**To:** design team
**Subject:** Kick-off, four-wheel rugged robot chassis

University labs, technical colleges and small inspection firms keep asking us for a mobile base that carries their own sensors or arm outdoors. They buy one or two from our catalogue, have no workshop to speak of, and expect to drive on the first day. We plan 200 a year.

**What it must do**
- Carry 50 kg on a flat deck with at least 400 x 300 mm clear.
- Drive at 5 km/h, and climb a 15 degree ramp fully loaded.
- Cross steps and cable covers 50 mm high.
- Turn round in a corridor 1.0 m wide.
- Run 2.5 hours on a charge at a mean draw of 240 W, from a 48 V supply.
- Hold on the ramp with the power off, yet let two people push it when its battery is flat.
- Stop by an emergency button that works without software.

**Limits**
- No more than 750 x 650 x 420 mm overall, for doors and lifts.
- No more than 90 kg without payload.
- Rain and splashes from any side (IPX4). No hosing.
- Broken glass and swarf must not strand it.

**What it must fit**
- Customers' own wheels: four M12 screws on a 100 mm circle, 64 mm centre hole.
- Customers' payloads: one five-pin M12 A-coded socket with CAN and 24 V at 1 A.

**Cost**
Parts and labour should stay below EUR 3,000, for a catalogue price near EUR 6,000. At this volume, tooling has to earn its place.

**Means**
We have our own machining, sheet-metal, welding and assembly floor and an electronics bench. Our regular suppliers cover castings, plastics, rubber, gears, springs, heat treatment, plating, printing, circuit boards and drive components.

**Design reasoning**

## What the ramp, the step and the corridor ask

I estimate 79 kg own mass, so 129 kg loaded, or 1,265 N. Wheels of 300 mm put the axles 150 mm up.

- **Ramp:** 1,265 x sin 15° x 0.15 / 2 = 25 N m a side.
- **Step:** a front wheel with a quarter of the weight needs 316 N x 0.112 m = 35 N m to rise over a 50 mm edge.
- **Side force:** on uneven ground two wheels may carry everything. At full grip each then takes about 630 N sideways at the ground.
- **Bumps:** I take 3 g for everything carried inside.

## Turning, driving and rolling: the main choices

| Choice | Taken | Rejected, and why |
|---|---|---|
| Steering | Skid steer: the sides run at different speeds | Steered front wheels: at 35° lock and a 380 mm wheelbase the circle is about 2 m, and the corridor is 1 m |
| Motors | One per side, chained to both wheels | One per wheel: four gearboxes, drivers and brakes against the cost limit, and a lifted wheel wastes its motor |
| Axles | Rigid | Sprung arms: more pieces, and chain centres that move |
| Tyres | Solid rubber | Pneumatic: glass and swarf strand it |
| Hull | Folded, welded sheet | Profile frame with panels: many more joints to seal |

Turning on the spot costs torque. With a 380 mm wheelbase and 490 mm track, each wheel's friction acts at 310 mm from the centre. At a friction of 0.8 to 1.0 a side needs 1,265/2 x 0.8 to 1.0 x 190/310 x 0.15 = 47 to 58 N m. This, not the ramp, sets the peak torque.

## Two gear motors that do not fit end to end

A 400 W servo motor with its 25:1 planetary gearbox is 226 mm long. Two in line need 452 mm, and the hull is 378 mm wide inside. So one lies above and ahead of the rear axle, the other behind the front axle. The right side is the left one turned half round, with the same parts.

The ratio is 25 x 19/14 = 33.9. At 3,000 rpm the wheels turn at 88 rpm, or 1.39 m/s.

| Per side | Needed | Given |
|---|---|---|
| Ramp, continuous | 25 N m | 1.27 x 33.9 x 0.85 = 37 N m |
| Spot turn, short | 47 to 58 N m | 62 N m, with the drivers limited as below |
| Parking on the ramp | 25 N m | brake 1.3 x 33.9 = 44 N m |

The 14-tooth sprocket pulls 27 N m / 28.5 mm = 950 N at rated torque and 1,900 N at peak. The gearbox is specified for 2,000 N at mid-shaft, which rules out a smaller sprocket. Without the 15% losses the peak would be 2 x 1.27 x 25/0.0285 = 2,230 N, so the drivers must be limited to 1.7 times rated torque; that leaves 62 N m for the spot turn.

## Chains that are set separately

A 30-link chain drives the near axle, and a 78-link chain runs on to the far one. A single chain round everything would need one adjuster for both spans. Here the motor bracket slides in slots for the short chain, and an idler rises in a slotted lug for the long one. An acetal strip 2.5 mm under the long chain keeps its slack run off the cross members.

The bracket is 6 mm steel. Its bend runs on under the axle's tail to the end of the foot, as a 29 mm high heel, to bring the chain's pull to the screws.

## Axles that take the skid

Each stub axle runs in two 6205 bearings, 45 mm apart, in a flanged housing screwed on from outside. The side force gives 630 x 0.150 = 95 N m, and the weight adds 633 x 0.0315 = 20 N m at the outer bearing. That loads the inner bearing with 115/0.045 = 2.6 kN and the outer with about 3.2 kN. The chains are worse: when the far wheel takes all the torque, their overhung pulls put 1.9 x 91/45 = 3.8 kN and 2.1 x 70/45 = 3.3 kN on the near axle's inner bearing, at about 50° to each other. Together that is about 6.5 kN, against a static rating near 7.8 kN. A full side force at the same moment would use up nearly all the rest, so this bearing is to be tested, and enlarged if its races mark.

At the root of the 22 mm hub seat the moment is 103 N m, or about 100 MPa before the effects of keyway and notch. I choose 42CrMo4; its fatigue strength with these and the torque is still to be worked out. A 4 mm doubler spreads the load into the 2 mm hull wall.

The hub carries the customers' pattern: four M12 on 100 mm and a 63.6 mm pilot.

## Pieces, materials and processes

At 200 a year, laser cutting and bending need no dedicated tools. The wheels come to 800 a year; quotes must show whether that pays for their moulds.

| Pieces | Material | Process and what it asks |
|---|---|---|
| Tub, end walls, doublers, cross members, ledges, lugs, battery tray | S235, 1.5 to 4 mm | Laser, bend where folded, weld, powder coat; reliefs at bends |
| Lid, stiffeners | Aluminium 5052, 2.5 mm | Laser, press in the lid's nuts, bend, weld, powder coat with the threads masked |
| Fenders, end bars, strips | S235, 2 mm | Laser, bend where folded, powder coat |
| Bracket, gussets | S235, 6 and 4 mm | Laser, bend where folded, weld, zinc |
| Wheel dishes | S355, 2 mm | Spun, drilled, welded in pairs; 12 mm corners |
| Centre discs | Stainless 304 | Laser, polish |
| Axles; hubs | 42CrMo4; C45 | Turned and milled; axle seats ground, hub keyways broached |
| Bearing housings | 6061-T6 | Turned, drilled, anodised |
| Made sprockets | C45 | Turned, milled, broached, hardened |
| Axle spacers; idler sleeves | S235; stainless 303 | Turned |
| Idler sliders | S235 | Sawn, drilled, tapped |
| Tyres and bases | Natural rubber | Moulded in two stages onto the rim |
| Electronics tray, guards, shields | 5052, 1.5 and 2 mm | Laser, bend where folded |
| Battery strap | DC01, 2 mm | Laser, bend, zinc |
| Louvres | PA12 | Printed: slanted slats, no mould |
| Wear strips; gaskets, pads | Acetal; foam, card | Laser |
| Control board | FR4 | Etched, assembled |

Bought in: motors, gearboxes, drivers, chains, far-axle and idler sprockets, bearings, seals, battery, converter, contactor, fans, connectors, buttons, deck nuts and the 24 V pack in the box.

## Points that hold the payload

On a plain deck 50 kg could slide off on the ramp or at a step. So four closed M6 nuts, on a rectangle of 120 x 240 mm, are pressed into the lid from below, inside the stiffeners. They don't stand above the deck, and the closed ends keep rain out of the hull. Screws may reach 11 mm below the deck.

At 3 g the payload pushes with 3 x 490 = 1,470 N, or 368 N a screw, which is 18 MPa in an M6 thread. A tall payload also tilts and pulls: the nuts' hold, and that of the lid's own screws, is to be tested.

## Power, stop and leads

The 720 Wh battery lies low in the middle. The electronics sit on a tray above it, clear of the chains. Each motor's three leads rise through a 52 mm grommet with their plugs on.

One contact of the stop button cuts the contactor's coil and the brakes' supply directly. The brakes are spring-applied. With a flat battery the robot can't lift them itself, so a 24 V, 2 Ah battery pack with an M12 plug comes in the box, with its charger; the model still lacks both. The plug uses only the user port's release and ground pins. The pack lifts both brakes, but only with the robot switched off and the stop button released.

Louvres behind the side vents turn rain back, ten floor holes drain the hull, and each axle has a lip seal.

## Building it and getting back in

1. Weld and coat the hull, then fit sockets, wear strips, fenders and end bars.
2. Fit the four axle cartridges from outside, then hubs and sprockets.
3. Fit idlers and long chains, then lower the drive units in and close the short chains.
4. Set the chains; fit guards, fans, battery and the loaded tray.
5. Fit the wheels, plug in the lid's buttons, test and close.

Once the payload is off, ten screws release the lid. The battery lifts out through the tray's hatch once its strap is off, and the chains are set and oiled through other openings, two of them under the lid's gasket. That is glued down and needs cut-outs there, which the model lacks.

## Check against the brief

| Target | Verdict |
|---|---|
| 50 kg, 400 x 300 mm clear | Room met: 457 x 346 mm between screw heads and stop button. A stiffener with all 490 N at mid-span sees about 26 MPa. At 3 g that is 78 MPa, against a yield of 65 MPa in weld-softened 5052, so the load must be spread over both (39 MPa); the whole load on one foot beside the stiffeners, on the bare sheet, is to be tested, and so is the hold of the four M6 points and of the lid's screws |
| 5 km/h | Met at 3,000 rpm: 1.39 m/s, with nothing to spare; speed on a low battery is to be measured |
| 15° ramp, drive and hold | Met: 37 N m driving and 44 N m holding, against 25 |
| 50 mm step | To be tested: 85 mm under the hull and enough peak torque, but grip decides |
| 1.0 m corridor | Met: tyre corners sweep 0.88 m |
| 2.5 h at 240 W, 48 V | Met with a new, warm battery: 720/240 = 3.0 h. Cold and age are to be tested |
| Pushed when flat | To be tested: the 24 V pack in the box feeds the brakes' 0.6 A for 2/0.6 = 3.3 h. If rolling takes 3% of the weight and each motor with its gearbox drags 0.3 N m, a push on the level needs 1,265 x 0.03 + 2 x 0.3 x 33.9/0.15 = 174 N, or 87 N a person. The pack's cost is to be counted |
| Stop without software | Met by the circuit: the button's own 5 A contact breaks the 0.8 A of coil and brakes |
| 750 x 650 x 420 mm | Met: 680 x 580 x 382 mm, over tyres and stop button |
| 90 kg | Met: the pieces add up to about 79 kg, to be weighed |
| IPX4 | To be tested; the vents are the limit |
| Glass and swarf | Met: no air in the tyres |
| Wheel pattern, M12 socket | Met: four M12 on 100 mm, 63.6 mm pilot for the 64 mm hole; five pins, A-coded, CAN and 24 V at 1 A from a 3 A converter |
| EUR 3,000 | Not costed, which must be done before release. Two motors instead of four, and sheet metal without dedicated tools, serve it |
| Driving on the first day | Not shown: the radio receiver is in, but its hand control and the main battery's charger aren't in the model yet and must be added to the box |

Weak spots still open:
- Loaded spot turns exceed the motors' rated torque, so they are short-time duty; how long the motors bear it is to be worked out.
- Rigid axles can lift a wheel on rough ground; customers must be asked whether theirs allows it.
- The bracket's heel is estimated at 175 MPa at peak torque, against a yield of 235 MPa; its fatigue life must be calculated, and it is still to be tested.

design.py (build123d, millimetres) builds the pieces and their assembly, and ends with product, the parts list, where each made piece names the folder of its shop programs. Its other words: bodies: what moves as one, the first standing still; joins: how the copies of a body hold; joints: a tree, each at 0 in the pose drawn; couples: gears, screws, belts and cables; rolls: how it runs on the floor; cables: drawn only; order: each copy with the way it comes from, and how far; show: about six seconds of the product at work; along: threaded on before the wire is fixed; carries: the load of its use; yearly: how many are made in a year; spec: the ratings, loads, sizes and flows of such a product; drives: what moves each axis; tools: tool points with their payload; tolerances: datums, sizes and fits that matter, by piece. Part 1 of 3:

FILE: design.py
"""Four-wheel skid-steer robot chassis: 680 x 580 x 380, 79 kg, 50 kg payload, 5 km/h. +x is the rear, -y the left."""

import math
from functools import cache

from build123d import *


# Wheels. An _OUT size is measured from the robot's middle plane outward.
WHEELBASE = 380
TYRE_R = 150
TYRE_W = 90
TYRE_OUT = 245  # middle of the tread
CROWN, CROWN_FLAT, SHOULDER_W, SHOULDER_R = 3.5, 18, 5, 141
LUGS = 20
GROOVE_W, GROOVE_DEEP, GROOVE_START = 12, 4, 3  # its width is that at the shoulder
GROOVE_DRAFT, SIPE_DRAFT = 21, 30  # to leave a mould of four segments
NOTCH_R, NOTCH_DEEP = 132, 2.5  # each groove runs on down the side wall
SIPE_L, SIPE_W, SIPE_DEEP, SIPE_AT = 22, 0.8, 2.5, 23  # its width is that at the floor
TREAD_SLANT = 10
TREAD_STAGGER = 4  # degrees between the two rows
TREAD_TURN = 4
TYRE_RIB_R = 104  # the rubber reaches down to the weld between the two dishes
TYRE_BASE_R, TYRE_BASE_W = 127, 56  # the hard layer under the tread
DISH_R, DISH_T, DISH_CORNER = 110, 2, 12
DISH_OUT = 259  # floor of the outer dish
WHEEL_PCD, WHEEL_SCREW, WHEEL_HOLE = 100, 12, 13
PILOT_D, PILOT_HOLE, PILOT_H = 63.6, 64, 3.5
DISC_D, DISC_T, DISC_HOLE = 63, 3, 22.3  # it is centred on the axle's hub seat

# Hull
SHEET, SHEET_R = 2, 2
HULL_L, HULL_W = 534, 382
HULL_BOTTOM, HULL_TOP = 85, 364
HULL_H = HULL_TOP - HULL_BOTTOM
WALL_OUT = HULL_W / 2
RIM = 26  # flange under the lid
RELIEF, WELD_GAP = 2, 0.5
DRAIN_D, DRAIN_X, DRAIN_Y = 4, (-240, -140, 0, 140, 240), 160  # two in each bay of the floor
VENT_Z, VENT_HOLE, VENT_STEP, VENT_RINGS = 318, 3.4, 6.5, (1, 6, 14, 20, 26)
SOCKET_Y, SOCKET_Z, SOCKET_D, SOCKET_SCREWS = 132, 194, 20, 23
AERIAL_Z, AERIAL_OFF, AERIAL_L = 262, 31, 36  # one lies across each end, below the end bar's tip and a quarter wave off the wall
AERIAL_Y = -AERIAL_L / 2
PORT_Y, PORT_Z, PORT_THREAD = 60, 262, 16  # the user's port in the rear wall; a straight plug of 20 passes under the end bar
CLEAR = {3: 3.4, 4: 4.5, 5: 5.5, 6: 6.6, 8: 9}  # clearance holes
CLINCH = {4: (5.4, 7.9, 2), 5: (6.4, 8.7, 2), 6: (8.7, 11, 4)}  # shank, body, height
WELD_NUT_HOLE = 10.5  # DIN 929 M8
RIVET_HOLE, RIVET_HEAD, RIVET_HEAD_H, RIVET_L, RIVET_THREAD = 7, 10, 1, 15, (-4.5, -13.8)

# Lid
LID_L, LID_W, LID_T = 568, 417, 2.5
LID_TOP = HULL_TOP + RIVET_HEAD_H + LID_T
SKIRT, SKIRT_TIP, SLOPE = 33, 65, 45  # depth at the sides; length along the slope at the tip
LID_SCREWS = [(x, s * 178) for x in (-215, 0, 215) for s in (-1, 1)] + [(s * 259, y) for s in (-1, 1) for y in (-98, 98)]
BUTTON_X, BUTTON_Y, BUTTON_D = 217, 50, 19
STOP_TRAVEL, POWER_TRAVEL = 3, 1.5
BUTTON_CORD, BUTTON_GROOVE = 1, (1.2, 0.8)  # the O-ring under each button's bezel; width and depth of its groove
RIB_X, RIB_L, RIB_W, RIB_H = 60, 320, 36, 18
DECK_NUTS = [(i * RIB_X, j * 120) for i in (-1, 1) for j in (-1, 1)]  # hold the payload; they lie inside the stiffeners
DECK_NUT_L, DECK_NUT_DEEP = 11, 9  # height and thread, from the sheet's lower face
GASKET_T = 1.5  # squeezed to the rivet nuts' heads

# Fenders and end bars: four pieces, each screwed to its own wall
FENDER_Z, FENDER_OUT, FENDER_X = 324, 286, 283
VEE_X, VEE_DEEP = 86, 59
HULL_GAP, SEAM_GAP = 0.5, 1  # along the walls, and between fender and end bar
SEAM_X = HULL_L / 2 + HULL_GAP
BAR_TIP, BAR_END, BAR_CORNER, BAR_NOSE = 77.5, 31, 18, 50  # lengths along the slope, and radii
STRIP_X, STRIP_L, STRIP_H, STRIP_PITCH = 184, 150, 26, 110
END_STRIP_Y = 110  # the same flanges and strips on the end walls, under the lid's ends
STRIP_Z = FENDER_Z + SHEET_R + STRIP_H / 2
STRIP_SCREW_Z = 343

# Axle cartridge
BEARING_BORE, BEARING_D, BEARING_W, BEARING_SPAN = 25, 52, 15, 45  # 6205-2RS
SHAFT_SEAT_D, HOUSING_SEAT_D = BEARING_BORE + 0.01, BEARING_D + 0.015  # the middles of k6 and H7: the outer rings slide
SEAT_LAND = 2  # each seat runs on this far, and centres the spacer
COLLAR_OUT, COLLAR_D, COLLAR_L = 221, 30, 10.5
SEAL_D, SEAL_W = 47, 7
CIRCLIP_D, CIRCLIP_T, CIRCLIP_SLOT, END_PLAY = 55, 2, 2.15, 0.3  # DIN 472
HOUSING_D, HOUSING_IN, HOUSING_END, HOUSING_HOLE, DOUBLER_HOLE = 64, 154, 230, 64.5, 66
HOUSING_FLANGE_D, HOUSING_FLANGE_T, HOUSING_PCD, HOUSING_RIB_D, HOUSING_RIB = 104, 14, 84, 44, 1.5
PAPER = 0.5
FLANGE_OUT = WALL_OUT + PAPER
HUB_BORE, HUB_BOSS_D, HUB_D, HUB_T, HUB_SCALLOP_R, HUB_SCALLOP_AT = 22, 40, 122, 12, 37, 72
HUB_OUT = DISH_OUT - 2 * DISH_T
HUB_BACK = COLLAR_OUT + COLLAR_L - HUB_OUT
SLIP = 0.02  # play in keyed bores: off the axle, and added to the bore on the gearbox's bought shaft
HUB_KEY_TOP, WHEEL_KEY_TOP = 2.8, 3.3  # depth in a hub of keyways 6 and 8 wide
NOSE_THREAD, NOSE_OUT, NOSE_RELIEF = (14, 2), 283, (11, 4)
TAIL_THREAD, TAIL_OUT, TAIL_RELIEF = (20, 1.5), 106, (17.6, 3.2)
HUB_KEY, WHEEL_KEY, DRIVE_KEY = (6, 6, 20, 3.5), (8, 7, 20, 4), (6, 6, 25, 3.5)  # DIN 6885: width, height, length, depth in the shaft
HUB_KEY_OUT = 244.5
SPACER_D, SPACER_BORE = 32, 25.2
DOUBLER_T, DOUBLER_LOW, DOUBLER_HIGH, DOUBLER_WAIST, DOUBLER_X = 4, -60, 52, -35, (95, 145)

# Chain drive: 08B roller chain to ISO 606
# The short chain runs from the gearbox to the near axle, the long one from there to the far axle, so that each is set by itself.
PITCH, ROLLER, TOOTH_W = 12.7, 8.51, 7.2
LINK_H, LINK_INNER, LINK_OUTER, CHAIN_W, PIN_D = 11.8, (7.75, 11.3), (11.4, 14.5), 17, 4.45
DRIVE_TEETH, DRIVEN_TEETH, AXLE_TEETH, IDLER_TEETH, SHORT_LINKS, LONG_LINKS = 14, 19, 17, 16, 30, 78
DRIVE_OD, DRIVEN_OD, AXLE_OD, IDLER_OD = 61.8, 82.4, 73.6, 69.5
DRIVE_HUB_D, DOUBLE_HUB_D, AXLE_HUB_D, IDLER_HUB_D = 42, 44, 52, 46
TOOTH_BEVEL = (3, 1)  # radial, axial
SPROCKET_IN, SPROCKET_L = 119, 28
SPROCKET_END = SPROCKET_IN + SPROCKET_L
SHORT_OUT, LONG_OUT = SPROCKET_IN + TOOTH_W / 2, SPROCKET_END - TOOTH_W / 2
DRIVE_L, DRIVE_PLAY, SET_SCREW, SET_SCREW_AT = 22, 2, (6, 8), 5.5  # the drive sprocket slides by its play each way, into line with the axle's
IDLER_X, IDLER_BORE, IDLER_RING_D, IDLER_W = -82, 17, 25, 12  # 6203-2RS
IDLER_TOP = 85  # the end of its slot: two pitches of wear
SLEEVE_D, SLEEVE_BORE, IDLER_WASHER = 24, 8.4, (24, 8.4, 2)
LUG_OUT, LUG_T, LUG_W, LUG_H, LUG_SHIFT = 156, 3, 50, 110, 6
SLIDER, JACK_X, JACK_OUT, JACK_KEY_HOLE = (30, 16, 20), 13, 172, 8  # the jack screw, beside the idler's, draws the slider up
WEAR_L, WEAR_W, WEAR_T = 408, 20, 5  # the strip under the long chain's lower run, 2.5 clear of it when it is taut
WEAR_SCREW_X, WEAR_SCREW_OUT, WEAR_SLOT = 104, 123, 2  # it grows with the heat in its slots
M4_WASHER = (9, 4.3, 0.8)  # ISO 7089

# Gear motor and its bracket
GEAR_RATIO, MOTOR_NM, MOTOR_RPM, EFFICIENCY = 25, 1.27, 3000, 0.85
MOTOR_Y = 72  # over the axles
GEARBOX_OUT, GEARBOX_D, GEARBOX_L = 102, 80, 106
GEARBOX_FLANGE, GEARBOX_FLANGE_T, GEARBOX_PILOT, GEARBOX_PCD = 90, 10, 80, 100  # the square output flange of the 90 frame
DRIVE_SHAFT_D, DRIVE_COLLAR_D, DRIVE_SHOULDER, DRIVE_SHAFT_L = 20, 35, 4, 36
MOTOR_SIDE, MOTOR_L, MOTOR_FLANGE, MOTOR_PILOT, MOTOR_PCD, MOTOR_SHAFT = 60, 120, 7, 50, 70, 14
MOTOR_GLANDS, GLAND_H = [(-11, 86, 12), (11, 86, 8), (0, 110, 10)], 8  # phases, brake, encoder: across, back from the flange, and diameter
BRACKET_T, BRACKET_R, BRACKET_HEAD, BRACKET_NECK = 6, 8, 100, 26
BRACKET_HEEL = 29  # up to this height the bend runs on to the foot's end, under the axle's nut, and takes the chain's pull to the screws
FOOT_HOLE_D, FOOT_HOLE_BACK = 36, 44  # lightens the foot between the gussets
FOOT_W, FOOT_L, FOOT_SLOT, FOOT_SCREW_X, FOOT_SCREW_BACK = 134, 70, 12, 52, (34, 58)  # the slots take up 2.9% of the short chain
GUSSET_X, GUSSET_T, GUSSET_L, GUSSET_H = (-35, 18), 4, 56, 64
BEAM_X, BEAM_W, BEAM_H, BEAM_T, BEAM_NUT_X = 140, 144, 15, 3, 141
BEAM_WINDOW, BEAM_WINDOW_AT = (100, 124), (4, 42)  # under the motor's tail
CHAIN_WINDOW, CHAIN_WINDOW_X = (76, 60), 12  # under the chains, beside the wear strips' nuts
FLOOR_Z = HULL_BOTTOM + SHEET
BEAM_TOP = FLOOR_Z + BEAM_H

# Battery and electronics
BATTERY = (130, 250, 120)
CRADLE_T, CRADLE_H, CRADLE_KNEE, CRADLE_FLARE, PAD_T, PAD_SQUEEZE = 1.5, 22, 12, 4.5, 3, 1
BATTERY_Z = FLOOR_Z + CRADLE_T + PAD_T
BATTERY_TOP = BATTERY_Z + BATTERY[2]
BATTERY_SOCKET = (30, -100)
HANDLE, HANDLE_Y = (100, 26, 20), 50
STRAP_W, STRAP_SCREW_X, STRAP_L = 30, 84, 184
LEDGE_Z, LEDGE_L, LEDGE_IN, LEDGE_H, LEDGE_NOTCH = 263.5, 460, 148, 16, 96
GUARD_T, GUARD_OUT, GUARD_X, GUARD_TOP_X, GUARD_SCREW_X, GUARD_H = 1.5, 129.5, (-66, 60), -30, (-20, 45), 150
POST_X, POST_OUT, POST_H, TALL_POST_H = (-215, 70, 215), 156, 15, 30
TRAY_L, TRAY_W, TRAY_LIP, HATCH = 466, 326, 14, (138, 258)
IDLER_HATCH, FAN_NOTCH = (46, 45), (66, 9)  # for a key and an oil can at the idler; lets the tray pass the fans
TRAY_Z = LEDGE_Z + POST_H + SHEET  # its top
GROMMET_HOLE, GROMMET_BORE, GROMMET_D, GROMMET_Y = 60, 52, 68, 100  # a motor's three leads pass through with their plugs
KEY_HOLE = 10  # for a long 6 mm hexagon key
TIE_W, TIE_T, TIE_SPAN, TIE_HOLE, TIE_Z = 2.5, 1, 12, 4, 8
FAN_SIDE, FAN_T, FAN_PITCH, FAN_BORE, FAN_HUB, FILTER_T = 60, 15, 50, 57, 30, 3
LOUVRE_T, SLAT_T, SLAT_PITCH, SLAT_GAP, SLATS = 10, 1.2, 7, 1.5, 7
EAR = 3  # thickness of the units' feet
DRIVER, DRIVER_AT, DRIVER_HOLES = (76, 100, 30), (140, 0), (64, 112)
DRIVER_POWER, DRIVER_SIGNAL, DRIVER_DUMP = (-12, -36), (22, -36), (22, 43)
DRIVER_SOCKET_X, DRIVER_SOCKET_Z = (-14, 21, 6), 21  # phases, brake, encoder
DUMP, DUMP_AT, DUMP_HOLES = (28, 98, 24), (203, 101), (38, 58)  # a braking resistor; the tray is its heat sink
DUMP_SWITCH, DUMP_LEAD = (8, 20, 4), (-16, 14)  # its thermal switch; where its lead leaves the side, along and up
SHIELD = (52, 102)  # stands on four posts over it, and keeps leads and fingers off
FUSES, FUSES_AT, FUSES_HOLES = (66, 64, 24), (118, -112), 78
FUSE_PLUS = {"battery": -24, "charger": -8, "button": 8, "contactor": 24}
FUSE_MINUS = {"battery": -24, "charger": -12, "converter": 0, "right driver": 12, "left driver": 24}
FUSE_ROW = 22
CONTACTOR_D, CONTACTOR_H, CONTACTOR_AT, CONTACTOR_HOLES = 44, 34, (198, -110), 56
CONTACTOR_POLES = {"fuse": (-10, 0), "resistor": (10, 10), "left driver": (10, 0), "right driver": (10, -10)}
CONVERTER, CONVERTER_AT, CONVERTER_HOLES = (40, 60, 26), (-206, -6), 72
RESISTOR, RESISTOR_AT, RESISTOR_HOLES = (16, 40, 16), (198, 0), 52
RECEIVER, RECEIVER_AT, RECEIVER_HOLES = (26, 40, 14), (-206, 108), 52
BOARD, BOARD_AT, BOARD_HOLES, BOARD_LIFT = (100, 80, 1.6), (-128, 114), (90, 70), 6
BOARD_CORNER, BOARD_HOLE = 3, 3.2
BOARD_PLUGS = {"supply": (-26, -33), "right driver": (-6, -33), "left fan": (28, -33), "receiver": (-43, 0),
               "stop": (-26, 33), "contactor": (-8, 33), "left driver": (10, 33), "right fan": (28, 33), "user port": (43, 0)}
CLIP_X, CLIP_Y, CLIP_SCREW_Y = 40, (131, 151), 157
LEDGE_CLIP_X, LEDGE_LANE = (-195, 88), 180.5  # the cables of user port and rear aerial lie along the right ledge
LANE_X = 66  # where the loom goes down to its clips
LOOM_AT, P_CLIP_D, P_CLIP_W, P_CLIP_T, P_CLIP_ARM = (108, 72), 12, 10, 1.2, 14  # a clip on a post holds the loom where the lid's loops begin
PHASE_PLUG, BRAKE_PLUG, ENCODER_PLUG, SIGNAL_PLUG, DUMP_PLUG, POWER_PLUG = (20, 10), (8, 6), (14, 8), (16, 6), (11, 8), (22, 12)  # no two are alike
PLUG_L, PLUG_IN = 18, 6
COUPLER, COUPLER_AT, COUPLER_HOLES = (12, 18, 14), (217, 5), 28  # parts the charging leads from the tray
CHARGING_PLUG, CHARGING_POLE, RISER_X = (6, 10), 2.5, 240.5  # they come up behind the tray's rear lip
POLE, POLE_D = 5.5, 5.4  # a power plug's two contacts, from its middle

LOW = (Align.CENTER, Align.CENTER, Align.MIN)
HIGH = (Align.CENTER, Align.CENTER, Align.MAX)


def outline(*corners):
    """A face through corners (u, v), or (u, v, radius) where one is rounded."""
    with BuildSketch() as face:
        Polygon(*[c[:2] for c in corners], align=None)
        for u, v, *radius in corners:
            if radius:
                fillet(face.vertices().sort_by_distance((u, v, 0))[0], radius[0])
    return face.sketch


def folded(points, t=SHEET, r=SHEET_R):
    """The section of a bent sheet: one face runs through the points, and the metal lies to their left."""
    p = [Vector(*q) for q in points]
    ways = [(b - a).normalized() for a, b in zip(p, p[1:])]
    left = [Vector(-w.Y, w.X) for w in ways]
    near, far = [], []
    for q, m, n in zip(p, left[:1] + left, left + left[-1:]):
        inside = q + (m + n) * (t / (1 + m.dot(n)))
        turn = m.cross(n).Z
        radii = [(), ()] if abs(turn) < 1e-9 else [(r + t,), (r,)] if turn > 0 else [(r,), (r + t,)]
        near.append((q.X, q.Y, *radii[0]))
        far.append((inside.X, inside.Y, *radii[1]))
    return outline(*near, *far[::-1])


def polar(r, degrees):
    return r * math.cos(math.radians(degrees)), r * math.sin(math.radians(degrees))


def square(pcd):
    """Four places on a circle, at 45 degrees."""
    return [polar(pcd / 2, 45 + 90 * k) for k in range(4)]


def grid(length, width):
    return [(i * length / 2, j * width / 2) for i in (-1, 1) for j in (-1, 1)]


def pair(at, along_x, along_y):
    return [(at[0] + s * along_x / 2, at[1] + s * along_y / 2) for s in (-1, 1)]


def both_ends(places):
    """The places, and the same turned half round."""
    return [(s * x, s * y) for s in (1, -1) for x, y in places]


def solve(f, low, high):
    """Where f passes through zero."""
    for _ in range(50):
        mid = (low + high) / 2
        low, high = (mid, high) if f(mid) * f(low) > 0 else (low, mid)
    return mid


# The chains of one side, in the side's own frame: x along the robot, y up from the axles, z outward.

def pitch_r(teeth):
    return PITCH / 2 / math.sin(math.pi / teeth)


def chain_path(wheels):
    """For each wheel (x, y, pitch radius), taken anticlockwise:
    the angle at which the chain leaves it, the pitches to the next wheel."""
    spans = []
    for (x0, y0, r0), (x1, y1, r1) in zip(wheels, wheels[1:] + wheels[:1]):
        c = math.hypot(x1 - x0, y1 - y0)
        lean = math.asin((r0 - r1) / c)
        spans.append((math.atan2(y1 - y0, x1 - x0) + lean - math.pi / 2, c * math.cos(lean) / PITCH))
    path = []
    for (leave, run), (again, _), (_, _, r) in zip(spans, spans[1:] + spans[:1], wheels[1:] + wheels[:1]):
        wrap = (again - leave) % math.tau
        path.append((leave, run, wrap, wrap / 2 / math.asin(PITCH / 2 / r)))
    return path


def chain_length(wheels):
    return sum(run + round_it for _, run, _, round_it in chain_path(wheels))


def chain_pins(wheels, phase):
    """Each pin's place, with a tooth gap of the first wheel at phase; and a pin's angle on each wheel after it."""
    path, pins, gaps = chain_path(wheels), [], []
    s = (math.radians(phase) - path[0][0]) / 2 / math.asin(PITCH / 2 / wheels[0][2]) % 1
    for (leave, run, wrap, round_it), (x0, y0, r0), (x1, y1, r1) in zip(path, wheels, wheels[1:] + wheels[:1]):
        c, n = math.cos(leave), math.sin(leave)
        while s < run:
            pins.append((x0 + r0 * c - s * PITCH * n, y0 + r0 * n + s * PITCH * c))
            s += 1
        s -= run
        gaps.append(math.degrees(leave + wrap * s / round_it))
        while s < round_it:
            pins.append((x1 + r1 * math.cos(leave + wrap * s / round_it), y1 + r1 * math.sin(leave + wrap * s / round_it)))
            s += 1
        s -= round_it
    return pins, gaps


def short_loop(motor_x):
    return [(motor_x, MOTOR_Y, pitch_r(DRIVE_TEETH)), (WHEELBASE / 2, 0, pitch_r(DRIVEN_TEETH))]


def long_loop(idler_y):
    return [(WHEELBASE / 2, 0, pitch_r(AXLE_TEETH)), (IDLER_X, idler_y, pitch_r(IDLER_TEETH)), (-WHEELBASE / 2, 0, pitch_r(AXLE_TEETH))]


def squarest(gap, teeth):
    """The turn of an axle, its sprocket in mesh, that brings the wheel's screws nearest to 45 degrees."""
    return min((gap + k * 360 / teeth for k in range(teeth)), key=lambda a: abs((a + 45) % 90 - 45))


MOTOR_X = solve(lambda x: chain_length(short_loop(x)) - SHORT_LINKS, 120, 160)  # where the bracket's slots take up the short chain
IDLER_Y = solve(lambda y: chain_length(long_loop(y)) - LONG_LINKS, 20, IDLER_TOP)  # where the idler takes up the long one
DRIVE_TURN = 0
NEAR_TURN = squarest(chain_pins(short_loop(MOTOR_X), DRIVE_TURN)[1][0], DRIVEN_TEETH)
IDLER_TURN, FAR_GAP, _ = chain_pins(long_loop(IDLER_Y), NEAR_TURN)[1]
FAR_TURN = squarest(FAR_GAP, AXLE_TEETH)


# ---------------------------------------------------------------- hull

JACKS = both_ends([(IDLER_X + JACK_X, -JACK_OUT)])


def make_tub():
    """Floor, side walls and their rims. Origin: under the middle of the floor."""
    axle = TYRE_R - HULL_BOTTOM
    with BuildPart() as tub:
        section = folded([(RIM - WALL_OUT, HULL_H), (-WALL_OUT, HULL_H), (-WALL_OUT, 0), (WALL_OUT, 0), (WALL_OUT, HULL_H), (WALL_OUT - RIM, HULL_H)])
        extrude(Plane.YZ * section, amount=HULL_L / 2 - SHEET, both=True)
        with BuildSketch(Plane.XZ):
            with Locations((-WHEELBASE / 2, axle), (WHEELBASE / 2, axle)):
                Circle(HOUSING_HOLE / 2)
                with Locations(*square(HOUSING_PCD)):
                    Circle(CLEAR[8] / 2)
            with Locations((0, VENT_Z - HULL_BOTTOM)):
                for ring, count in enumerate(VENT_RINGS):
                    with PolarLocations(ring * VENT_STEP, count):
                        Circle(VENT_HOLE / 2)
                with Locations(*grid(FAN_PITCH, FAN_PITCH)):
                    Circle(CLEAR[4] / 2)
            with Locations((-STRIP_X, STRIP_SCREW_Z - HULL_BOTTOM), (STRIP_X, STRIP_SCREW_Z - HULL_BOTTOM)):
                with GridLocations(STRIP_PITCH, 0, 2, 1):
                    Circle(CLINCH[5][0] / 2)
        extrude(amount=WALL_OUT, both=True, mode=Mode.SUBTRACT)
        with Locations(*[(x, y, HULL_H) for x, y in LID_SCREWS if abs(y) > WALL_OUT - RIM]):
            Cylinder(RIVET_HOLE / 2, SHEET, align=HIGH, mode=Mode.SUBTRACT)
        with Locations(*[(x, y, HULL_H) for x, y in JACKS]):
            Cylinder(JACK_KEY_HOLE / 2, SHEET, align=HIGH, mode=Mode.SUBTRACT)  # the key's way to the jack screws, under the gasket
        with Locations(*[(x, s * DRAIN_Y) for x in DRAIN_X for s in (-1, 1)]):
            Cylinder(DRAIN_D / 2, SHEET, align=LOW, mode=Mode.SUBTRACT)
    return tub.part


END_RIVETS = [(x - HULL_L / 2, y, HULL_H) for x, y in LID_SCREWS if x > HULL_L / 2 - RIM]


def end_wall():
    """Origin: the middle of the lower edge of the outer face; the rim points to -x. The seam's weld fills the rim's two reliefs."""
    rim_w, drop = HULL_W - 2 * RIM - 1, SHEET + SHEET_R + RELIEF
    with BuildPart() as wall:
        with BuildSketch(Plane.YZ):
            RectangleRounded(HULL_W, HULL_H, SHEET + SHEET_R, align=(Align.CENTER, Align.MIN))
            with Locations((0, HULL_H)):
                Rectangle(rim_w + 2 * RELIEF, 2 * drop, mode=Mode.SUBTRACT)
            with Locations((-END_STRIP_Y, STRIP_SCREW_Z - HULL_BOTTOM), (END_STRIP_Y, STRIP_SCREW_Z - HULL_BOTTOM)):
                with GridLocations(STRIP_PITCH, 0, 2, 1):
                    Circle(CLINCH[5][0] / 2, mode=Mode.SUBTRACT)
            with Locations((AERIAL_Y, AERIAL_Z - HULL_BOTTOM)):
                Circle(CLEAR[6] / 2, mode=Mode.SUBTRACT)  # SMA bulkhead socket
        extrude(amount=-SHEET)
        extrude(Plane.XZ * folded([(0, HULL_H - drop), (0, HULL_H), (-RIM, HULL_H)]), amount=rim_w / 2, both=True)
        with Locations(*END_RIVETS):
            Cylinder(RIVET_HOLE / 2, SHEET, align=HIGH, mode=Mode.SUBTRACT)
    return wall.part


def make_rear_wall():
    with BuildPart() as wall:
        add(end_wall())
        with BuildSketch(Plane.YZ):
            with Locations((SOCKET_Y, SOCKET_Z - HULL_BOTTOM)):
                Circle(SOCKET_D / 2 + 0.2)
                with Locations(*grid(SOCKET_SCREWS, SOCKET_SCREWS)):
                    Circle(3 / 2)  # flush clinch studs M3
            with Locations((PORT_Y, PORT_Z - HULL_BOTTOM)):
                Circle(PORT_THREAD / 2 + 0.2)  # M12 panel socket with an M16 x 1.5 neck
        extrude(amount=-SHEET, mode=Mode.SUBTRACT)
    return wall.part


def make_front_wall():
    return end_wall()


# ---------------------------------------------------------------- lid and fenders

def slope_plane(x):
    """The outer face of an end that slopes down toward +x from its top edge at x: u across, v down the slope."""
    c, s = polar(1, SLOPE)
    return Plane((x, 0, 0), x_dir=(0, 1, 0), z_dir=(-s, 0, -c))


def make_lid():
    """Origin: the middle of the deck's top. The four corner seams are welded and ground flush; they are drawn as folded"""
    outer = 2 * LID_T
    setback = outer * math.tan(math.radians(SLOPE / 2))
    run, fall = polar(setback + RELIEF, SLOPE)
    lean = 1 / math.tan(math.radians(SLOPE))
    edge, side = LID_W / 2 - LID_T - 0.3, SKIRT / math.sin(math.radians(SLOPE))
    with BuildPart() as lid:
        end = folded([(LID_L / 2 + run, -fall), (LID_L / 2, 0), (0, 0)], LID_T, LID_T)
        extrude(Plane.XZ * end, amount=LID_W / 2 - outer, both=True)
        nose = outline((-edge, setback + RELIEF), (edge, setback + RELIEF), (edge, side), (0, SKIRT_TIP, BAR_NOSE), (-edge, side))
        extrude(slope_plane(LID_L / 2) * nose, amount=LID_T)
        bends = folded([(LID_W / 2, -outer - 1), (LID_W / 2, 0), (-LID_W / 2, 0), (-LID_W / 2, -outer - 1)], LID_T, LID_T)
        extrude(Plane.YZ * bends, amount=LID_L / 2 - setback)
        skirt = outline((0, -outer), (LID_L / 2 + outer * lean, -outer), (LID_L / 2 + SKIRT * lean, -SKIRT, 1), (0, -SKIRT))
        for out in (LID_W / 2 - LID_T, -LID_W / 2):
            extrude(Plane.XZ.offset(out) * skirt, amount=LID_T)
        mirror(about=Plane.YZ)
        with Locations(*LID_SCREWS):
            Cylinder(CLEAR[6] / 2, LID_T, align=HIGH, mode=Mode.SUBTRACT)  # M5, with room for the weldment's scatter
        with Locations((BUTTON_X, -BUTTON_Y), (BUTTON_X, BUTTON_Y)):
            Cylinder(BUTTON_D / 2 + 0.2, LID_T, align=HIGH, mode=Mode.SUBTRACT)
        with Locations(*DECK_NUTS):
            Cylinder(CLINCH[6][0] / 2, LID_T, align=HIGH, mode=Mode.SUBTRACT)
    return lid.part


FLANGE_ROOT = SHEET + SHEET_R + RELIEF


def fender_flange():
    """Turned up against a wall. Origin: in the plane of the fender's top, on the wall; the fender lies toward -y."""
    with BuildPart() as flange:
        extrude(Plane.YZ * folded([(-FLANGE_ROOT, -SHEET), (0, -SHEET), (0, SHEET_R + STRIP_H)]), amount=STRIP_L / 2, both=True)
        with BuildSketch(Plane.XZ):
            with Locations((0, STRIP_SCREW_Z - FENDER_Z)):
                with GridLocations(STRIP_PITCH, 0, 2, 1):
                    Circle(CLEAR[6] / 2)
        extrude(amount=SHEET, mode=Mode.SUBTRACT)
    return flange.part


def make_side_fender():
    """Origin: in the plane of its top, on the hull's wall; it reaches out toward -y."""
    with BuildPart() as fender:
        section = folded([(SEAM_X - SEAM_GAP, 0), (VEE_X, 0), (0, -VEE_DEEP), (-VEE_X, 0), (SEAM_GAP - SEAM_X, 0)])
        extrude(Plane.XZ.offset(HULL_GAP) * section, amount=FENDER_OUT - WALL_OUT - HULL_GAP)
        with Locations((-STRIP_X, 0, 0), (STRIP_X, 0, 0)):
            Box(STRIP_L + 2 * RELIEF, 2 * FLANGE_ROOT, 4 * SHEET, mode=Mode.SUBTRACT)
            add(fender_flange())
    return fender.part


def make_end_bar():
    """Origin: the middle of its top edge; it slopes down toward +x."""
    root = SHEET + SHEET_R
    run, fall = polar(root, SLOPE)
    with BuildPart() as bar:
        extrude(Plane.XZ * folded([(run, -fall), (0, 0), (SEAM_X - FENDER_X, 0)]), amount=FENDER_OUT, both=True)
        nose = outline((-FENDER_OUT, root), (FENDER_OUT, root), (FENDER_OUT, BAR_END, BAR_CORNER), (0, BAR_TIP, BAR_NOSE), (-FENDER_OUT, BAR_END, BAR_CORNER))
        extrude(slope_plane(0) * nose, amount=SHEET)
        with Locations(*[Pos(HULL_L / 2 - FENDER_X, y) * Rot(0, 0, 90) for y in (-END_STRIP_Y, END_STRIP_Y)]):
            Box(STRIP_L + 2 * RELIEF, 2 * FLANGE_ROOT, 4 * SHEET, mode=Mode.SUBTRACT)
            add(fender_flange())
    return bar.part


def make_strip():
    """Clamps a fender's flange to the wall."""
    with BuildPart() as strip:
        with BuildSketch():
            RectangleRounded(STRIP_L, STRIP_H, 1)
            with Locations((0, STRIP_SCREW_Z - STRIP_Z)):
                with GridLocations(STRIP_PITCH, 0, 2, 1):
                    Circle(CLEAR[5] / 2, mode=Mode.SUBTRACT)
        extrude(amount=SHEET)
    return strip.part


# ---------------------------------------------------------------- wheel

WHEEL_SEAM = DISH_OUT - DISH_T - TYRE_OUT  # where the two dishes meet, from the tyre's middle


def tyre_body():
    """The tyre without its tread. Origin: its middle; +z is the outer side."""
    w, bore, bend = TYRE_W / 2, DISH_R + DISH_T, DISH_CORNER + DISH_T
    seam, centre = WHEEL_SEAM, DISH_R - DISH_CORNER
    tip = bend - math.sqrt(bend ** 2 - (TYRE_RIB_R - centre) ** 2)
    with BuildPart() as tyre:
        with BuildSketch(Plane.XZ):
            with BuildLine():
                Polyline((bore, seam + bend), (bore, w), (SHOULDER_R, w), (TYRE_R - CROWN, w - SHOULDER_W))
                TangentArc((TYRE_R, CROWN_FLAT), (TYRE_R - CROWN, w - SHOULDER_W), tangent=(0, 1))
                Line((TYRE_R, CROWN_FLAT), (TYRE_R, -CROWN_FLAT))
                TangentArc((TYRE_R, -CROWN_FLAT), (TYRE_R - CROWN, SHOULDER_W - w), tangent=(0, -1))
                Polyline((TYRE_R - CROWN, SHOULDER_W - w), (SHOULDER_R, -w), (bore, -w), (bore, seam - bend))
                RadiusArc((bore, seam - bend), (TYRE_RIB_R, seam - tip), -bend)
                Line((TYRE_RIB_R, seam - tip), (TYRE_RIB_R, seam + tip))
                RadiusArc((TYRE_RIB_R, seam + tip), (bore, seam + bend), -bend)
            make_face()
        revolve(axis=Axis.Z)
    return tyre.part


def flared(width, draft, *radii):
    """The section across a slanted gap in the tread; it opens outward from the first radius, and runs straight in to the second."""
    top = TYRE_R + 3
    side = [(top, width / 2 + (top - radii[0]) * math.tan(math.radians(draft))), *[(r, width / 2) for r in radii]]
    return Location((0, 0, SIPE_AT), (TREAD_SLANT, 0, 0)) * outline(*side, *[(r, -y) for r, y in side[::-1]])


@cache
def tread_gaps():
    """The grooves and sipes of both rows."""
    w, floor = TYRE_W / 2, TYRE_R - GROOVE_DEEP
    with BuildPart() as groove:
        section = outline((floor, GROOVE_START), (TYRE_R + 1, GROOVE_START), (TYRE_R + 1, w + 1), (NOTCH_R, w + 1), (NOTCH_R, w - NOTCH_DEEP),
                          (SHOULDER_R - 3, w - NOTCH_DEEP), (floor - CROWN, w - SHOULDER_W - 2))
        extrude(Plane.XZ * section, amount=2 * GROOVE_W, both=True)
        extrude(flared(GROOVE_W, GROOVE_DRAFT, floor - CROWN, NOTCH_R - 2), amount=w, both=True, mode=Mode.INTERSECT)
    with BuildPart() as sipe:
        extrude(flared(SIPE_W, SIPE_DRAFT, TYRE_R - SIPE_DEEP), amount=SIPE_L / 2, both=True)
    pitch = 360 / LUGS
    return [Rot(flip, 0, 0) * Rot(0, 0, k * pitch + shift + TREAD_STAGGER / 2) * gap
            for flip in (0, 180) for k in range(LUGS) for gap, shift in ((groove.part, 0), (sipe.part, pitch / 2))]


def base_room():
    with BuildPart() as room:
        Cylinder(TYRE_BASE_R, TYRE_BASE_W)
        fillet(room.edges().filter_by(GeomType.CIRCLE), 2)
    return room.part


def make_tyre_base():
    """Hard rubber, vulcanised onto the bare, blasted and primed rim."""
    with BuildPart() as base:
        add(tyre_body())
        add(base_room(), mode=Mode.INTERSECT)
    return base.part


@cache
def make_tyre():
    """Tread and side walls, vulcanised onto the base."""
    with BuildPart() as tyre:
        add(tyre_body())
        add([base_room(), *tread_gaps()], mode=Mode.SUBTRACT)
    return tyre.part


def dish(depth):
    """Half of the wheel. Origin: the face on which it meets the other half.
    The halves are welded all round in the groove between them, and by twelve spots each on circles of 136 and 176, so that they bend as one plate.
    The coat is masked on the tyre's seat, on the hub's face and under the screws' heads."""
    with BuildPart() as half:
        revolve(Plane.XZ * folded([(PILOT_HOLE / 2, 0), (DISH_R + DISH_T, 0), (DISH_R + DISH_T, depth)], DISH_T, DISH_CORNER), Axis.Z)
        with Locations(*square(WHEEL_PCD)):
            Cylinder(WHEEL_HOLE / 2, DISH_T, align=LOW, mode=Mode.SUBTRACT)
    return half.part


OUTER_DISH_H = TYRE_OUT + TYRE_W / 2 - DISH_OUT + DISH_T
INNER_DISH_H = TYRE_W - OUTER_DISH_H


def make_outer_dish():
    return dish(OUTER_DISH_H)


def make_inner_dish():
    return dish(INNER_DISH_H)


def ring(d, bore, t):
    with BuildPart() as part:
        with BuildSketch():
            Circle(d / 2)
            Circle(bore / 2, mode=Mode.SUBTRACT)
        extrude(amount=t)
    return part.part


def make_centre_disc():
    return ring(DISC_D, DISC_HOLE, DISC_T)


# ---------------------------------------------------------------- inside the hull and the lid

def make_doubler():
    """Stiffens a side wall round both axles. Origin: midway between them."""
    end, (near, far) = HULL_L / 2 - SHEET - WELD_GAP, DOUBLER_X
    with BuildPart() as doubler:
        with BuildSketch():
            add(outline((-end, DOUBLER_LOW, 2), (end, DOUBLER_LOW, 2), (end, DOUBLER_HIGH, 2), (far, DOUBLER_HIGH, 20), (near, DOUBLER_WAIST, 20),
                        (-near, DOUBLER_WAIST, 20), (-far, DOUBLER_HIGH, 20), (-end, DOUBLER_HIGH, 2)))
            with GridLocations(WHEELBASE, 0, 2, 1):
                Circle(DOUBLER_HOLE / 2, mode=Mode.SUBTRACT)
                with Locations(*square(HOUSING_PCD)):
                    Circle(WELD_NUT_HOLE / 2, mode=Mode.SUBTRACT)
        extrude(amount=DOUBLER_T)
    return doubler.part


FOOT_SCREWS = [(BEAM_NUT_X + s * FOOT_SCREW_X, back - GEARBOX_OUT) for s in (-1, 1) for back in FOOT_SCREW_BACK]
WEAR_SCREWS = [(s * WEAR_SCREW_X, -WEAR_SCREW_OUT) for s in (-1, 1)]


def make_cross_member():
    """A channel, open side down, under a gear motor. Origin: the middle of its top."""
    with BuildPart() as beam:
        section = folded([(BEAM_W / 2, -BEAM_H), (BEAM_W / 2, 0), (-BEAM_W / 2, 0), (-BEAM_W / 2, -BEAM_H)], BEAM_T, BEAM_T)
        extrude(Plane.XZ * section, amount=WALL_OUT - SHEET - DOUBLER_T - WELD_GAP, both=True)
        with BuildSketch():
            with Locations(*[(x - BEAM_X, y) for x, y in FOOT_SCREWS]):
                Circle(WELD_NUT_HOLE / 2)
            with Locations((STRAP_SCREW_X - BEAM_X, 0)):
                Circle(CLINCH[6][0] / 2)
            with Locations(*pair((WEAR_SCREW_X - BEAM_X, 0), 0, 2 * WEAR_SCREW_OUT)):
                Circle(CLINCH[4][0] / 2)
            with Locations(BEAM_WINDOW_AT):
                RectangleRounded(*BEAM_WINDOW, 20)
            with Locations(*pair((CHAIN_WINDOW_X, 0), 0, 2 * LONG_OUT)):
                RectangleRounded(*CHAIN_WINDOW, 10)
        extrude(amount=-BEAM_T, mode=Mode.SUBTRACT)
    return beam.part


def make_wear_strip():
    """The long chain's slack run slides on it, from sprocket to sprocket. Origin: under its middle; the ears reach toward +y."""
    edge, screw, ear = WEAR_W / 2, LONG_OUT - WEAR_SCREW_OUT, 8
    with BuildPart() as strip:
        with BuildSketch():
            RectangleRounded(WEAR_L, WEAR_W, 3)
            with GridLocations(2 * WEAR_SCREW_X, 0, 2, 1):
                add(outline((-ear - edge, 0), (ear + edge, 0), (ear, screw + ear, 4), (-ear, screw + ear, 4)))
            with Locations(*pair((0, screw), 2 * WEAR_SCREW_X, 0)):
                SlotCenterToCenter(WEAR_SLOT, CLEAR[4], mode=Mode.SUBTRACT)
        extrude(amount=WEAR_T)
    return strip.part


LEDGE_NUTS = [(x, -POST_OUT) for x in POST_X + GUARD_SCREW_X] + [(x, -CLIP_SCREW_Y) for x in LEDGE_CLIP_X]


def make_ledge():
    """Carries a chain guard, the jack screw and the electronics tray. Origin: its top, on the wall; it reaches toward +y."""
    wall = WALL_OUT - SHEET
    with BuildPart() as ledge:
        extrude(Plane.YZ * folded([(0, LEDGE_H - SHEET), (0, -SHEET), (wall - LEDGE_IN, -SHEET)]), amount=LEDGE_L / 2, both=True)
        with BuildSketch():
            with Locations(*[(x, wall + y) for x, y in LEDGE_NUTS]):
                Circle(CLINCH[4][0] / 2)
            with Locations((IDLER_X + JACK_X, wall - JACK_OUT)):
                Circle(CLEAR[6] / 2)
            with Locations((IDLER_X, wall - LEDGE_IN)):
                RectangleRounded(LEDGE_NOTCH, 2 * (LUG_OUT - LEDGE_IN), 5)  # lets the chain pass when the idler is high
        extrude(amount=-SHEET, mode=Mode.SUBTRACT)
    return ledge.part


LUG_Y = LEDGE_Z - SHEET - TYRE_R - LUG_H / 2


def make_idler_lug():
    """The idler slides in from below with its screw and slider. Origin: the middle of the face that it is clamped to."""
    deep, top, w = WALL_OUT - SHEET - LUG_OUT, IDLER_TOP - LUG_Y, CLEAR[8] / 2
    with BuildPart() as lug:
        section = folded([(-LUG_W / 2, deep), (-LUG_W / 2, 0), (LUG_W / 2, 0), (LUG_W / 2, deep)], LUG_T, LUG_T)
        extrude(Plane.XZ * section, amount=LUG_H / 2, both=True)
        with BuildSketch():
            with Locations((-LUG_SHIFT, 0)):
                add(outline((-w - 1, -LUG_H / 2), (w + 1, -LUG_H / 2), (w, 3 - LUG_H / 2), (w, top), (-w, top), (-w, 3 - LUG_H / 2)))
            with Locations((-LUG_SHIFT, top)):
                Circle(w)
        extrude(amount=LUG_T, mode=Mode.SUBTRACT)
    return lug.part


def make_battery_tray():
    """Its lips flare out under the chain guards, and lead the battery in."""
    half = BATTERY[1] / 2 + 1 + CRADLE_T
    lip = [(half, 0), (half, CRADLE_KNEE), (half + CRADLE_FLARE, CRADLE_H)]
    with BuildPart() as tray:
        section = folded([(-y, z) for y, z in lip[::-1]] + lip, CRADLE_T, CRADLE_T)
        extrude(Plane.YZ * section, amount=BATTERY[0] / 2 - 5, both=True)
    return tray.part


def pad(length, width):
    with BuildPart() as foam:
        with BuildSketch():
            RectangleRounded(length, width, 4)
        extrude(amount=PAD_T)
    return foam.part


def make_battery_pad():
    return pad(BATTERY[0] - 14, BATTERY[1] - 4)


def make_strap_pad():
    return pad(BATTERY[0] - 14, STRAP_W - 2)


def make_battery_strap():
    """Origin: midway between its feet."""
    leg, top = BATTERY[0] / 2 + 1, BATTERY_TOP + PAD_T - PAD_SQUEEZE - BEAM_TOP
    with BuildPart() as strap:
        section = folded([(-STRAP_L / 2, 0), (-leg, 0), (-leg, top), (leg, top), (leg, 0), (STRAP_L / 2, 0)], SHEET, 1)
        extrude(Plane.XZ * section, amount=STRAP_W / 2, both=True)
        with GridLocations(2 * STRAP_SCREW_X, 0, 2, 1):
            Cylinder(CLEAR[6] / 2, SHEET, align=LOW, mode=Mode.SUBTRACT)
    return strap.part


def make_chain_guard():
    """Keeps the battery and its leads off the long chain. Origin: under its top, on the web's inner face; the top reaches toward -y."""
    root, wide = 2 * GUARD_T + RELIEF, TRAY_W / 2 - GUARD_OUT
    with BuildPart() as guard:
        section = folded([(0, GUARD_T - GUARD_H), (0, GUARD_T), (-root, GUARD_T)], GUARD_T, GUARD_T)
        extrude(Plane.YZ.offset(GUARD_TOP_X) * section, amount=GUARD_X[1] - GUARD_TOP_X)
        with BuildSketch(Plane.XZ):
            add(outline((GUARD_X[0], GUARD_T - GUARD_H, 3), (GUARD_TOP_X, GUARD_T - GUARD_H), (GUARD_TOP_X, -2 * root), (GUARD_X[0], -2 * root, 3)))
        extrude(amount=GUARD_T)
        with BuildSketch():
            add(outline((GUARD_TOP_X, -wide, 3), (GUARD_X[1], -wide, 3), (GUARD_X[1], -root), (GUARD_TOP_X, -root)))
            with Locations(*[(x, GUARD_OUT - POST_OUT) for x in GUARD_SCREW_X]):
                Circle(CLEAR[4] / 2, mode=Mode.SUBTRACT)
        extrude(amount=GUARD_T)
    return guard.part


GROMMETS = both_ends([(BEAM_NUT_X, GROMMET_Y)])
CLIPS = both_ends([(s * CLIP_X, -CLIP_SCREW_Y) for s in (1, -1)])
LEDGE_CLIPS = [(-x, CLIP_SCREW_Y) for x in LEDGE_CLIP_X]
UNIT_SCREWS = (both_ends([(DRIVER_AT[0] + x, DRIVER_AT[1] + y) for x, y in grid(*DRIVER_HOLES)])
               + pair(FUSES_AT, FUSES_HOLES, 0) + pair(CONTACTOR_AT, 0, CONTACTOR_HOLES) + pair(CONVERTER_AT, 0, CONVERTER_HOLES)
               + pair(RESISTOR_AT, 0, RESISTOR_HOLES) + pair(RECEIVER_AT, 0, RECEIVER_HOLES) + pair(COUPLER_AT, 0, COUPLER_HOLES) + CLIPS)
SHIELD_POSTS = both_ends([(DUMP_AT[0] + x, DUMP_AT[1] + y) for x, y in grid(*DUMP_HOLES)])
LOOM_POST = (LOOM_AT[0] - P_CLIP_ARM, LOOM_AT[1])
TRAY_NUTS = [*UNIT_SCREWS, *SHIELD_POSTS, LOOM_POST]
GUARD_SCREWS = both_ends([(x, -POST_OUT) for x in GUARD_SCREW_X])
BOARD_POSTS = [(BOARD_AT[0] + x, BOARD_AT[1] + y) for x, y in grid(*BOARD_HOLES)]
POSTS = both_ends([(x, -POST_OUT) for x in POST_X])
BOARD_POST_D = 4.2

def make_electronics_tray():
    """The battery lifts out through its hatch, and all four chains are oiled and set with the tray in place. Origin: the middle of its top."""
    with BuildPart() as tray:
        section = folded([(-TRAY_L / 2, TRAY_LIP - SHEET), (-TRAY_L / 2, -SHEET), (TRAY_L / 2, -SHEET), (TRAY_L / 2, TRAY_LIP - SHEET)])
        extrude(Plane.XZ * section, amount=TRAY_W / 2, both=True)
        with BuildSketch():
            RectangleRounded(*HATCH, 4)
            RectangleRounded(STRAP_L + 4, STRAP_W + 6, 4)
            with Locations(*both_ends([(-HATCH[0] / 2 - 4, (IDLER_HATCH[1] - HATCH[1]) / 2)])):
                RectangleRounded(*IDLER_HATCH, 4)
            with Locations(*both_ends([(0, TRAY_W / 2)])):
                RectangleRounded(FAN_NOTCH[0], 2 * FAN_NOTCH[1], 4)
            for places, d in ((GROMMETS, GROMMET_HOLE), (TRAY_NUTS, CLINCH[4][0]), (BOARD_POSTS, BOARD_POST_D), (POSTS, CLEAR[5]),
                              (both_ends(FOOT_SCREWS), KEY_HOLE)):
                with Locations(*places):
                    Circle(d / 2)
        extrude(amount=-SHEET, mode=Mode.SUBTRACT)
        with BuildSketch(Plane.YZ.offset(TRAY_L / 2)):
            with Locations(*pair((SOCKET_Y, TIE_Z), TIE_SPAN, 0)):
                Circle(TIE_HOLE / 2)
        extrude(amount=-SHEET, mode=Mode.SUBTRACT)
    return tray.part


def make_resistor_shield():
    """Open all round, so that the fans' air passes under it."""
    with BuildPart() as shield:
        with BuildSketch():
            RectangleRounded(*SHIELD, 6)
            with Locations(*grid(*DUMP_HOLES)):
                Circle(CLEAR[4] / 2, mode=Mode.SUBTRACT)
        extrude(amount=GUARD_T)
    return shield.part


def make_control_board():
    with BuildPart() as board:
        with BuildSketch():
            RectangleRounded(*BOARD[:2], BOARD_CORNER)
            with Locations(*grid(*BOARD_HOLES)):
                Circle(BOARD_HOLE / 2, mode=Mode.SUBTRACT)
        extrude(amount=BOARD[2])
    return board.part


def make_vent_louvre():
    """Its slats rise inward, so that rain runs back out through the wall's holes. Origin: on the wall's inner face; y is up."""
    rise, lean = LOUVRE_T - SLAT_GAP, SLAT_T * math.sqrt(2)
    first = -(SLATS - 1) * SLAT_PITCH / 2 - rise / 2
    with BuildPart() as louvre:
        with BuildSketch(Plane.YZ):
            with Locations(*[(first + k * SLAT_PITCH, 0) for k in range(SLATS)]):
                add(outline((0, -SLAT_GAP), (rise, -LOUVRE_T), (rise + lean, -LOUVRE_T), (lean, -SLAT_GAP)))
            add(outline((-FAN_SIDE / 2, 0), (-FAN_BORE / 2 + 1, 0), (first, -SLAT_GAP), (first + rise, -LOUVRE_T), (-FAN_SIDE / 2, -LOUVRE_T)))  # the sill
        extrude(amount=FAN_SIDE / 2, both=True)
        Cylinder(FAN_BORE / 2, LOUVRE_T, align=HIGH, mode=Mode.INTERSECT)
        extrude(fan_flange(), amount=-LOUVRE_T)
    return louvre.part


def make_lid_stiffener():
    """A channel, open side up. Origin: in the plane of its edges."""
    with BuildPart() as rib:
        section = folded([(-RIB_W / 2, 0), (-RIB_W / 2, -RIB_H), (RIB_W / 2, -RIB_H), (RIB_W / 2, 0)], LID_T, LID_T)
        extrude(Plane.XZ * section, amount=RIB_L / 2, both=True)
    return rib.part


def make_lid_gasket():
    edge = 2 * (SHEET + SHEET_R)
    with BuildPart() as gasket:
        with BuildSketch():
            RectangleRounded(HULL_L - edge, HULL_W - edge, 4)
            RectangleRounded(HULL_L - 2 * RIM, HULL_W - 2 * RIM, 4, mode=Mode.SUBTRACT)
            for x, y in LID_SCREWS:
                on_side = abs(y) > WALL_OUT - RIM
                with Locations((x, y + math.copysign(5, y)) if on_side else (x + math.copysign(5, x), y)):
                    SlotCenterToCenter(10, RIVET_HEAD + 1, rotation=90 * on_side, mode=Mode.SUBTRACT)
        extrude(amount=GASKET_T)
    return gasket.part


# ---------------------------------------------------------------- axle cartridge

def keyway(key, shaft_d, at):
    """The closed keyway of a shaft that lies along z; it opens toward +x."""
    with BuildSketch(Plane.YZ.offset(shaft_d / 2 - key[3])) as slot:
        with Locations((0, at)):
            SlotOverall(key[2], key[0], rotation=90)
    return slot.sketch


def key_place(key, shaft_d, at):
    return Pos(shaft_d / 2 - key[3], 0, at) * Rot(0, 90, 0)


# The axle's steps, from the collar's inner face
AXLE_TAIL, AXLE_TAIL_STEP = TAIL_OUT - COLLAR_OUT, SPROCKET_IN + 1 - COLLAR_OUT
AXLE_SEAT = -BEARING_SPAN - BEARING_W - 1
AXLE_RELIEF = (SEAT_LAND - BEARING_SPAN, -BEARING_W - SEAT_LAND)  # the first bearing slides over this length
AXLE_NOSE_STEP, AXLE_NOSE = HUB_OUT + PILOT_H + DISC_T - 1 - COLLAR_OUT, NOSE_OUT - COLLAR_OUT
AXLE_FILLET = 0.8
WHEEL_KEY_AT, HUB_KEY_AT = SPROCKET_IN + SPROCKET_L / 2 - COLLAR_OUT, HUB_KEY_OUT - COLLAR_OUT


def make_axle():
    tail, nose, seat, hub = TAIL_THREAD[0] / 2, NOSE_THREAD[0] / 2, SHAFT_SEAT_D / 2, (HUB_BORE - SLIP) / 2
    slip = (BEARING_BORE - SLIP) / 2
    with BuildPart() as axle:
        revolve(Plane.XZ * outline(
            (0, AXLE_TAIL), (tail - 1.2, AXLE_TAIL), (tail, AXLE_TAIL + 1.2), (tail, AXLE_TAIL_STEP - TAIL_RELIEF[1]),
            (TAIL_RELIEF[0] / 2, AXLE_TAIL_STEP - TAIL_RELIEF[1]), (TAIL_RELIEF[0] / 2, AXLE_TAIL_STEP), (slip - 0.8, AXLE_TAIL_STEP), (slip, AXLE_TAIL_STEP + 0.8),
            (slip, AXLE_SEAT - 1), (seat, AXLE_SEAT), (seat, AXLE_RELIEF[0]), (slip, AXLE_RELIEF[0] + 1), (slip, AXLE_RELIEF[1] - 1), (seat, AXLE_RELIEF[1]),
            (seat, 0, AXLE_FILLET), (COLLAR_D / 2 - 0.3, 0), (COLLAR_D / 2, 0.3), (COLLAR_D / 2, COLLAR_L - 1.5),
            (COLLAR_D / 2 - 0.6, COLLAR_L), (hub, COLLAR_L, AXLE_FILLET), (hub, AXLE_NOSE_STEP - 0.5), (hub - 0.5, AXLE_NOSE_STEP),
            (NOSE_RELIEF[0] / 2, AXLE_NOSE_STEP), (NOSE_RELIEF[0] / 2, AXLE_NOSE_STEP + NOSE_RELIEF[1]), (nose, AXLE_NOSE_STEP + NOSE_RELIEF[1]),
            (nose, AXLE_NOSE - 1.4), (nose - 1.4, AXLE_NOSE), (0, AXLE_NOSE)), Axis.Z)
        extrude(keyway(WHEEL_KEY, BEARING_BORE, WHEEL_KEY_AT), amount=WHEEL_KEY[1], mode=Mode.SUBTRACT)
        extrude(keyway(HUB_KEY, HUB_BORE, HUB_KEY_AT), amount=HUB_KEY[1], mode=Mode.SUBTRACT)
    return axle.part


# The housing's steps, from the flange's seat
HOUSING_BACK, HOUSING_FRONT, HOUSING_SHOULDER = HOUSING_IN - FLANGE_OUT, HOUSING_END - FLANGE_OUT, COLLAR_OUT - FLANGE_OUT
CIRCLIP_AT = HOUSING_SHOULDER - BEARING_SPAN - BEARING_W - END_PLAY


def make_bearing_housing():
    body, flange, bore, seal, rib = HOUSING_D / 2, HOUSING_FLANGE_D / 2, HOUSING_SEAT_D / 2, SEAL_D / 2, HOUSING_RIB_D / 2
    with BuildPart() as housing:
        revolve(Plane.XZ * outline(
            (bore + 0.8, HOUSING_BACK), (body - 1, HOUSING_BACK), (body, HOUSING_BACK + 1), (body, 0), (flange - 0.5, 0), (flange, 0.5),
            (flange, HOUSING_FLANGE_T - 0.5), (flange - 0.5, HOUSING_FLANGE_T), (body, HOUSING_FLANGE_T, 3), (body, HOUSING_FRONT - 1), (body - 1, HOUSING_FRONT),
            (seal + 0.4, HOUSING_FRONT), (seal, HOUSING_FRONT - 1), (seal, HOUSING_SHOULDER + HOUSING_RIB), (rib, HOUSING_SHOULDER + HOUSING_RIB),
            (rib, HOUSING_SHOULDER), (bore, HOUSING_SHOULDER), (bore, CIRCLIP_AT), (CIRCLIP_D / 2, CIRCLIP_AT), (CIRCLIP_D / 2, CIRCLIP_AT - CIRCLIP_SLOT),
            (bore, CIRCLIP_AT - CIRCLIP_SLOT), (bore, HOUSING_BACK + 0.8)), Axis.Z)
        with Locations(*square(HOUSING_PCD)):
            Cylinder(CLEAR[8] / 2, HOUSING_FLANGE_T, align=LOW, mode=Mode.SUBTRACT)
    return housing.part


def make_housing_gasket():
    with BuildPart() as gasket:
        add(ring(HOUSING_FLANGE_D - 1, HOUSING_D + 1.5, PAPER))
        with Locations(*square(HOUSING_PCD)):
            Cylinder(CLEAR[8] / 2, PAPER, align=LOW, mode=Mode.SUBTRACT)
    return gasket.part


BEARING_SPACER_L = BEARING_SPAN - BEARING_W
SPROCKET_SPACER_L = COLLAR_OUT - BEARING_SPAN - BEARING_W - SPROCKET_END


def spacer(length):
    with BuildPart() as sleeve:
        add(ring(SPACER_D, SPACER_BORE, length))
        chamfer(sleeve.edges().filter_by(GeomType.CIRCLE), 0.3)
    return sleeve.part


def make_bearing_spacer():
    return spacer(BEARING_SPACER_L)


def make_sprocket_spacer():
    return spacer(SPROCKET_SPACER_L)


def make_hub():
    """Origin: the face that the wheel seats on."""
    bore, boss, rim, pilot = HUB_BORE / 2, HUB_BOSS_D / 2, HUB_D / 2, PILOT_D / 2
    with BuildPart() as hub:
        revolve(Plane.XZ * outline(
            (bore + 1, HUB_BACK), (boss - 1, HUB_BACK), (boss, HUB_BACK + 1), (boss, -HUB_T, 3), (rim - 0.5, -HUB_T), (rim, 0.5 - HUB_T), (rim, -0.5), (rim - 0.5, 0),
            (pilot, 0), (pilot, PILOT_H - 0.5), (pilot - 0.5, PILOT_H), (bore + 0.5, PILOT_H), (bore, PILOT_H - 0.5), (bore, HUB_BACK + 1)), Axis.Z)
        with BuildSketch():
            with PolarLocations(HUB_SCALLOP_AT, 4):
                Circle(HUB_SCALLOP_R)
            with Locations(*square(WHEEL_PCD)):
                Circle(WHEEL_SCREW / 2)
        extrude(amount=-HUB_T, mode=Mode.SUBTRACT)
        Box(bore + HUB_KEY_TOP, HUB_KEY[0], -4 * HUB_BACK, align=(Align.MIN, Align.CENTER, Align.CENTER), mode=Mode.SUBTRACT)
    return hub.part


# ---------------------------------------------------------------- chain drive

def tooth_gap(teeth, od):
    """One side of an ISO 606 tooth gap that lies on +x: the seat's floor, where seat and flank meet, the flank's middle, and its end beyond the tips."""
    seat, flank, p = 0.505 * ROLLER, 0.12 * ROLLER * (teeth + 2), pitch_r(teeth)
    c, s = polar(1, 70 - 45 / teeth)
    meet, centre = Vector(p - seat * c, seat * s), Vector(p - (seat + flank) * c, (seat + flank) * s)
    r = od / 2 + 0.3
    turn = math.atan2(centre.Y, centre.X) - math.acos((centre.length ** 2 + r ** 2 - flank ** 2) / (2 * centre.length * r))
    tip = Vector(r * math.cos(turn), r * math.sin(turn))
    middle = centre + ((meet + tip) / 2 - centre).normalized() * flank
    return [(p - seat, 0), *[(v.X, v.Y) for v in (meet, middle, tip)]]


def tooth_gaps(teeth, od):
    floor, meet, middle, tip = tooth_gap(teeth, od)
    under = [(x, -y) for x, y in (meet, middle, tip)]
    with BuildSketch() as gap:
        with BuildLine():
            ThreePointArc(meet, floor, under[0])
            ThreePointArc(*under)
            Polyline(under[2], (od / 2 + 2, -tip[1]), (od / 2 + 2, tip[1]), tip)
            ThreePointArc(tip, middle, meet)
        make_face()
    with BuildSketch() as gaps:
        with PolarLocations(0, teeth):
            add(gap.sketch)
    return gaps.sketch
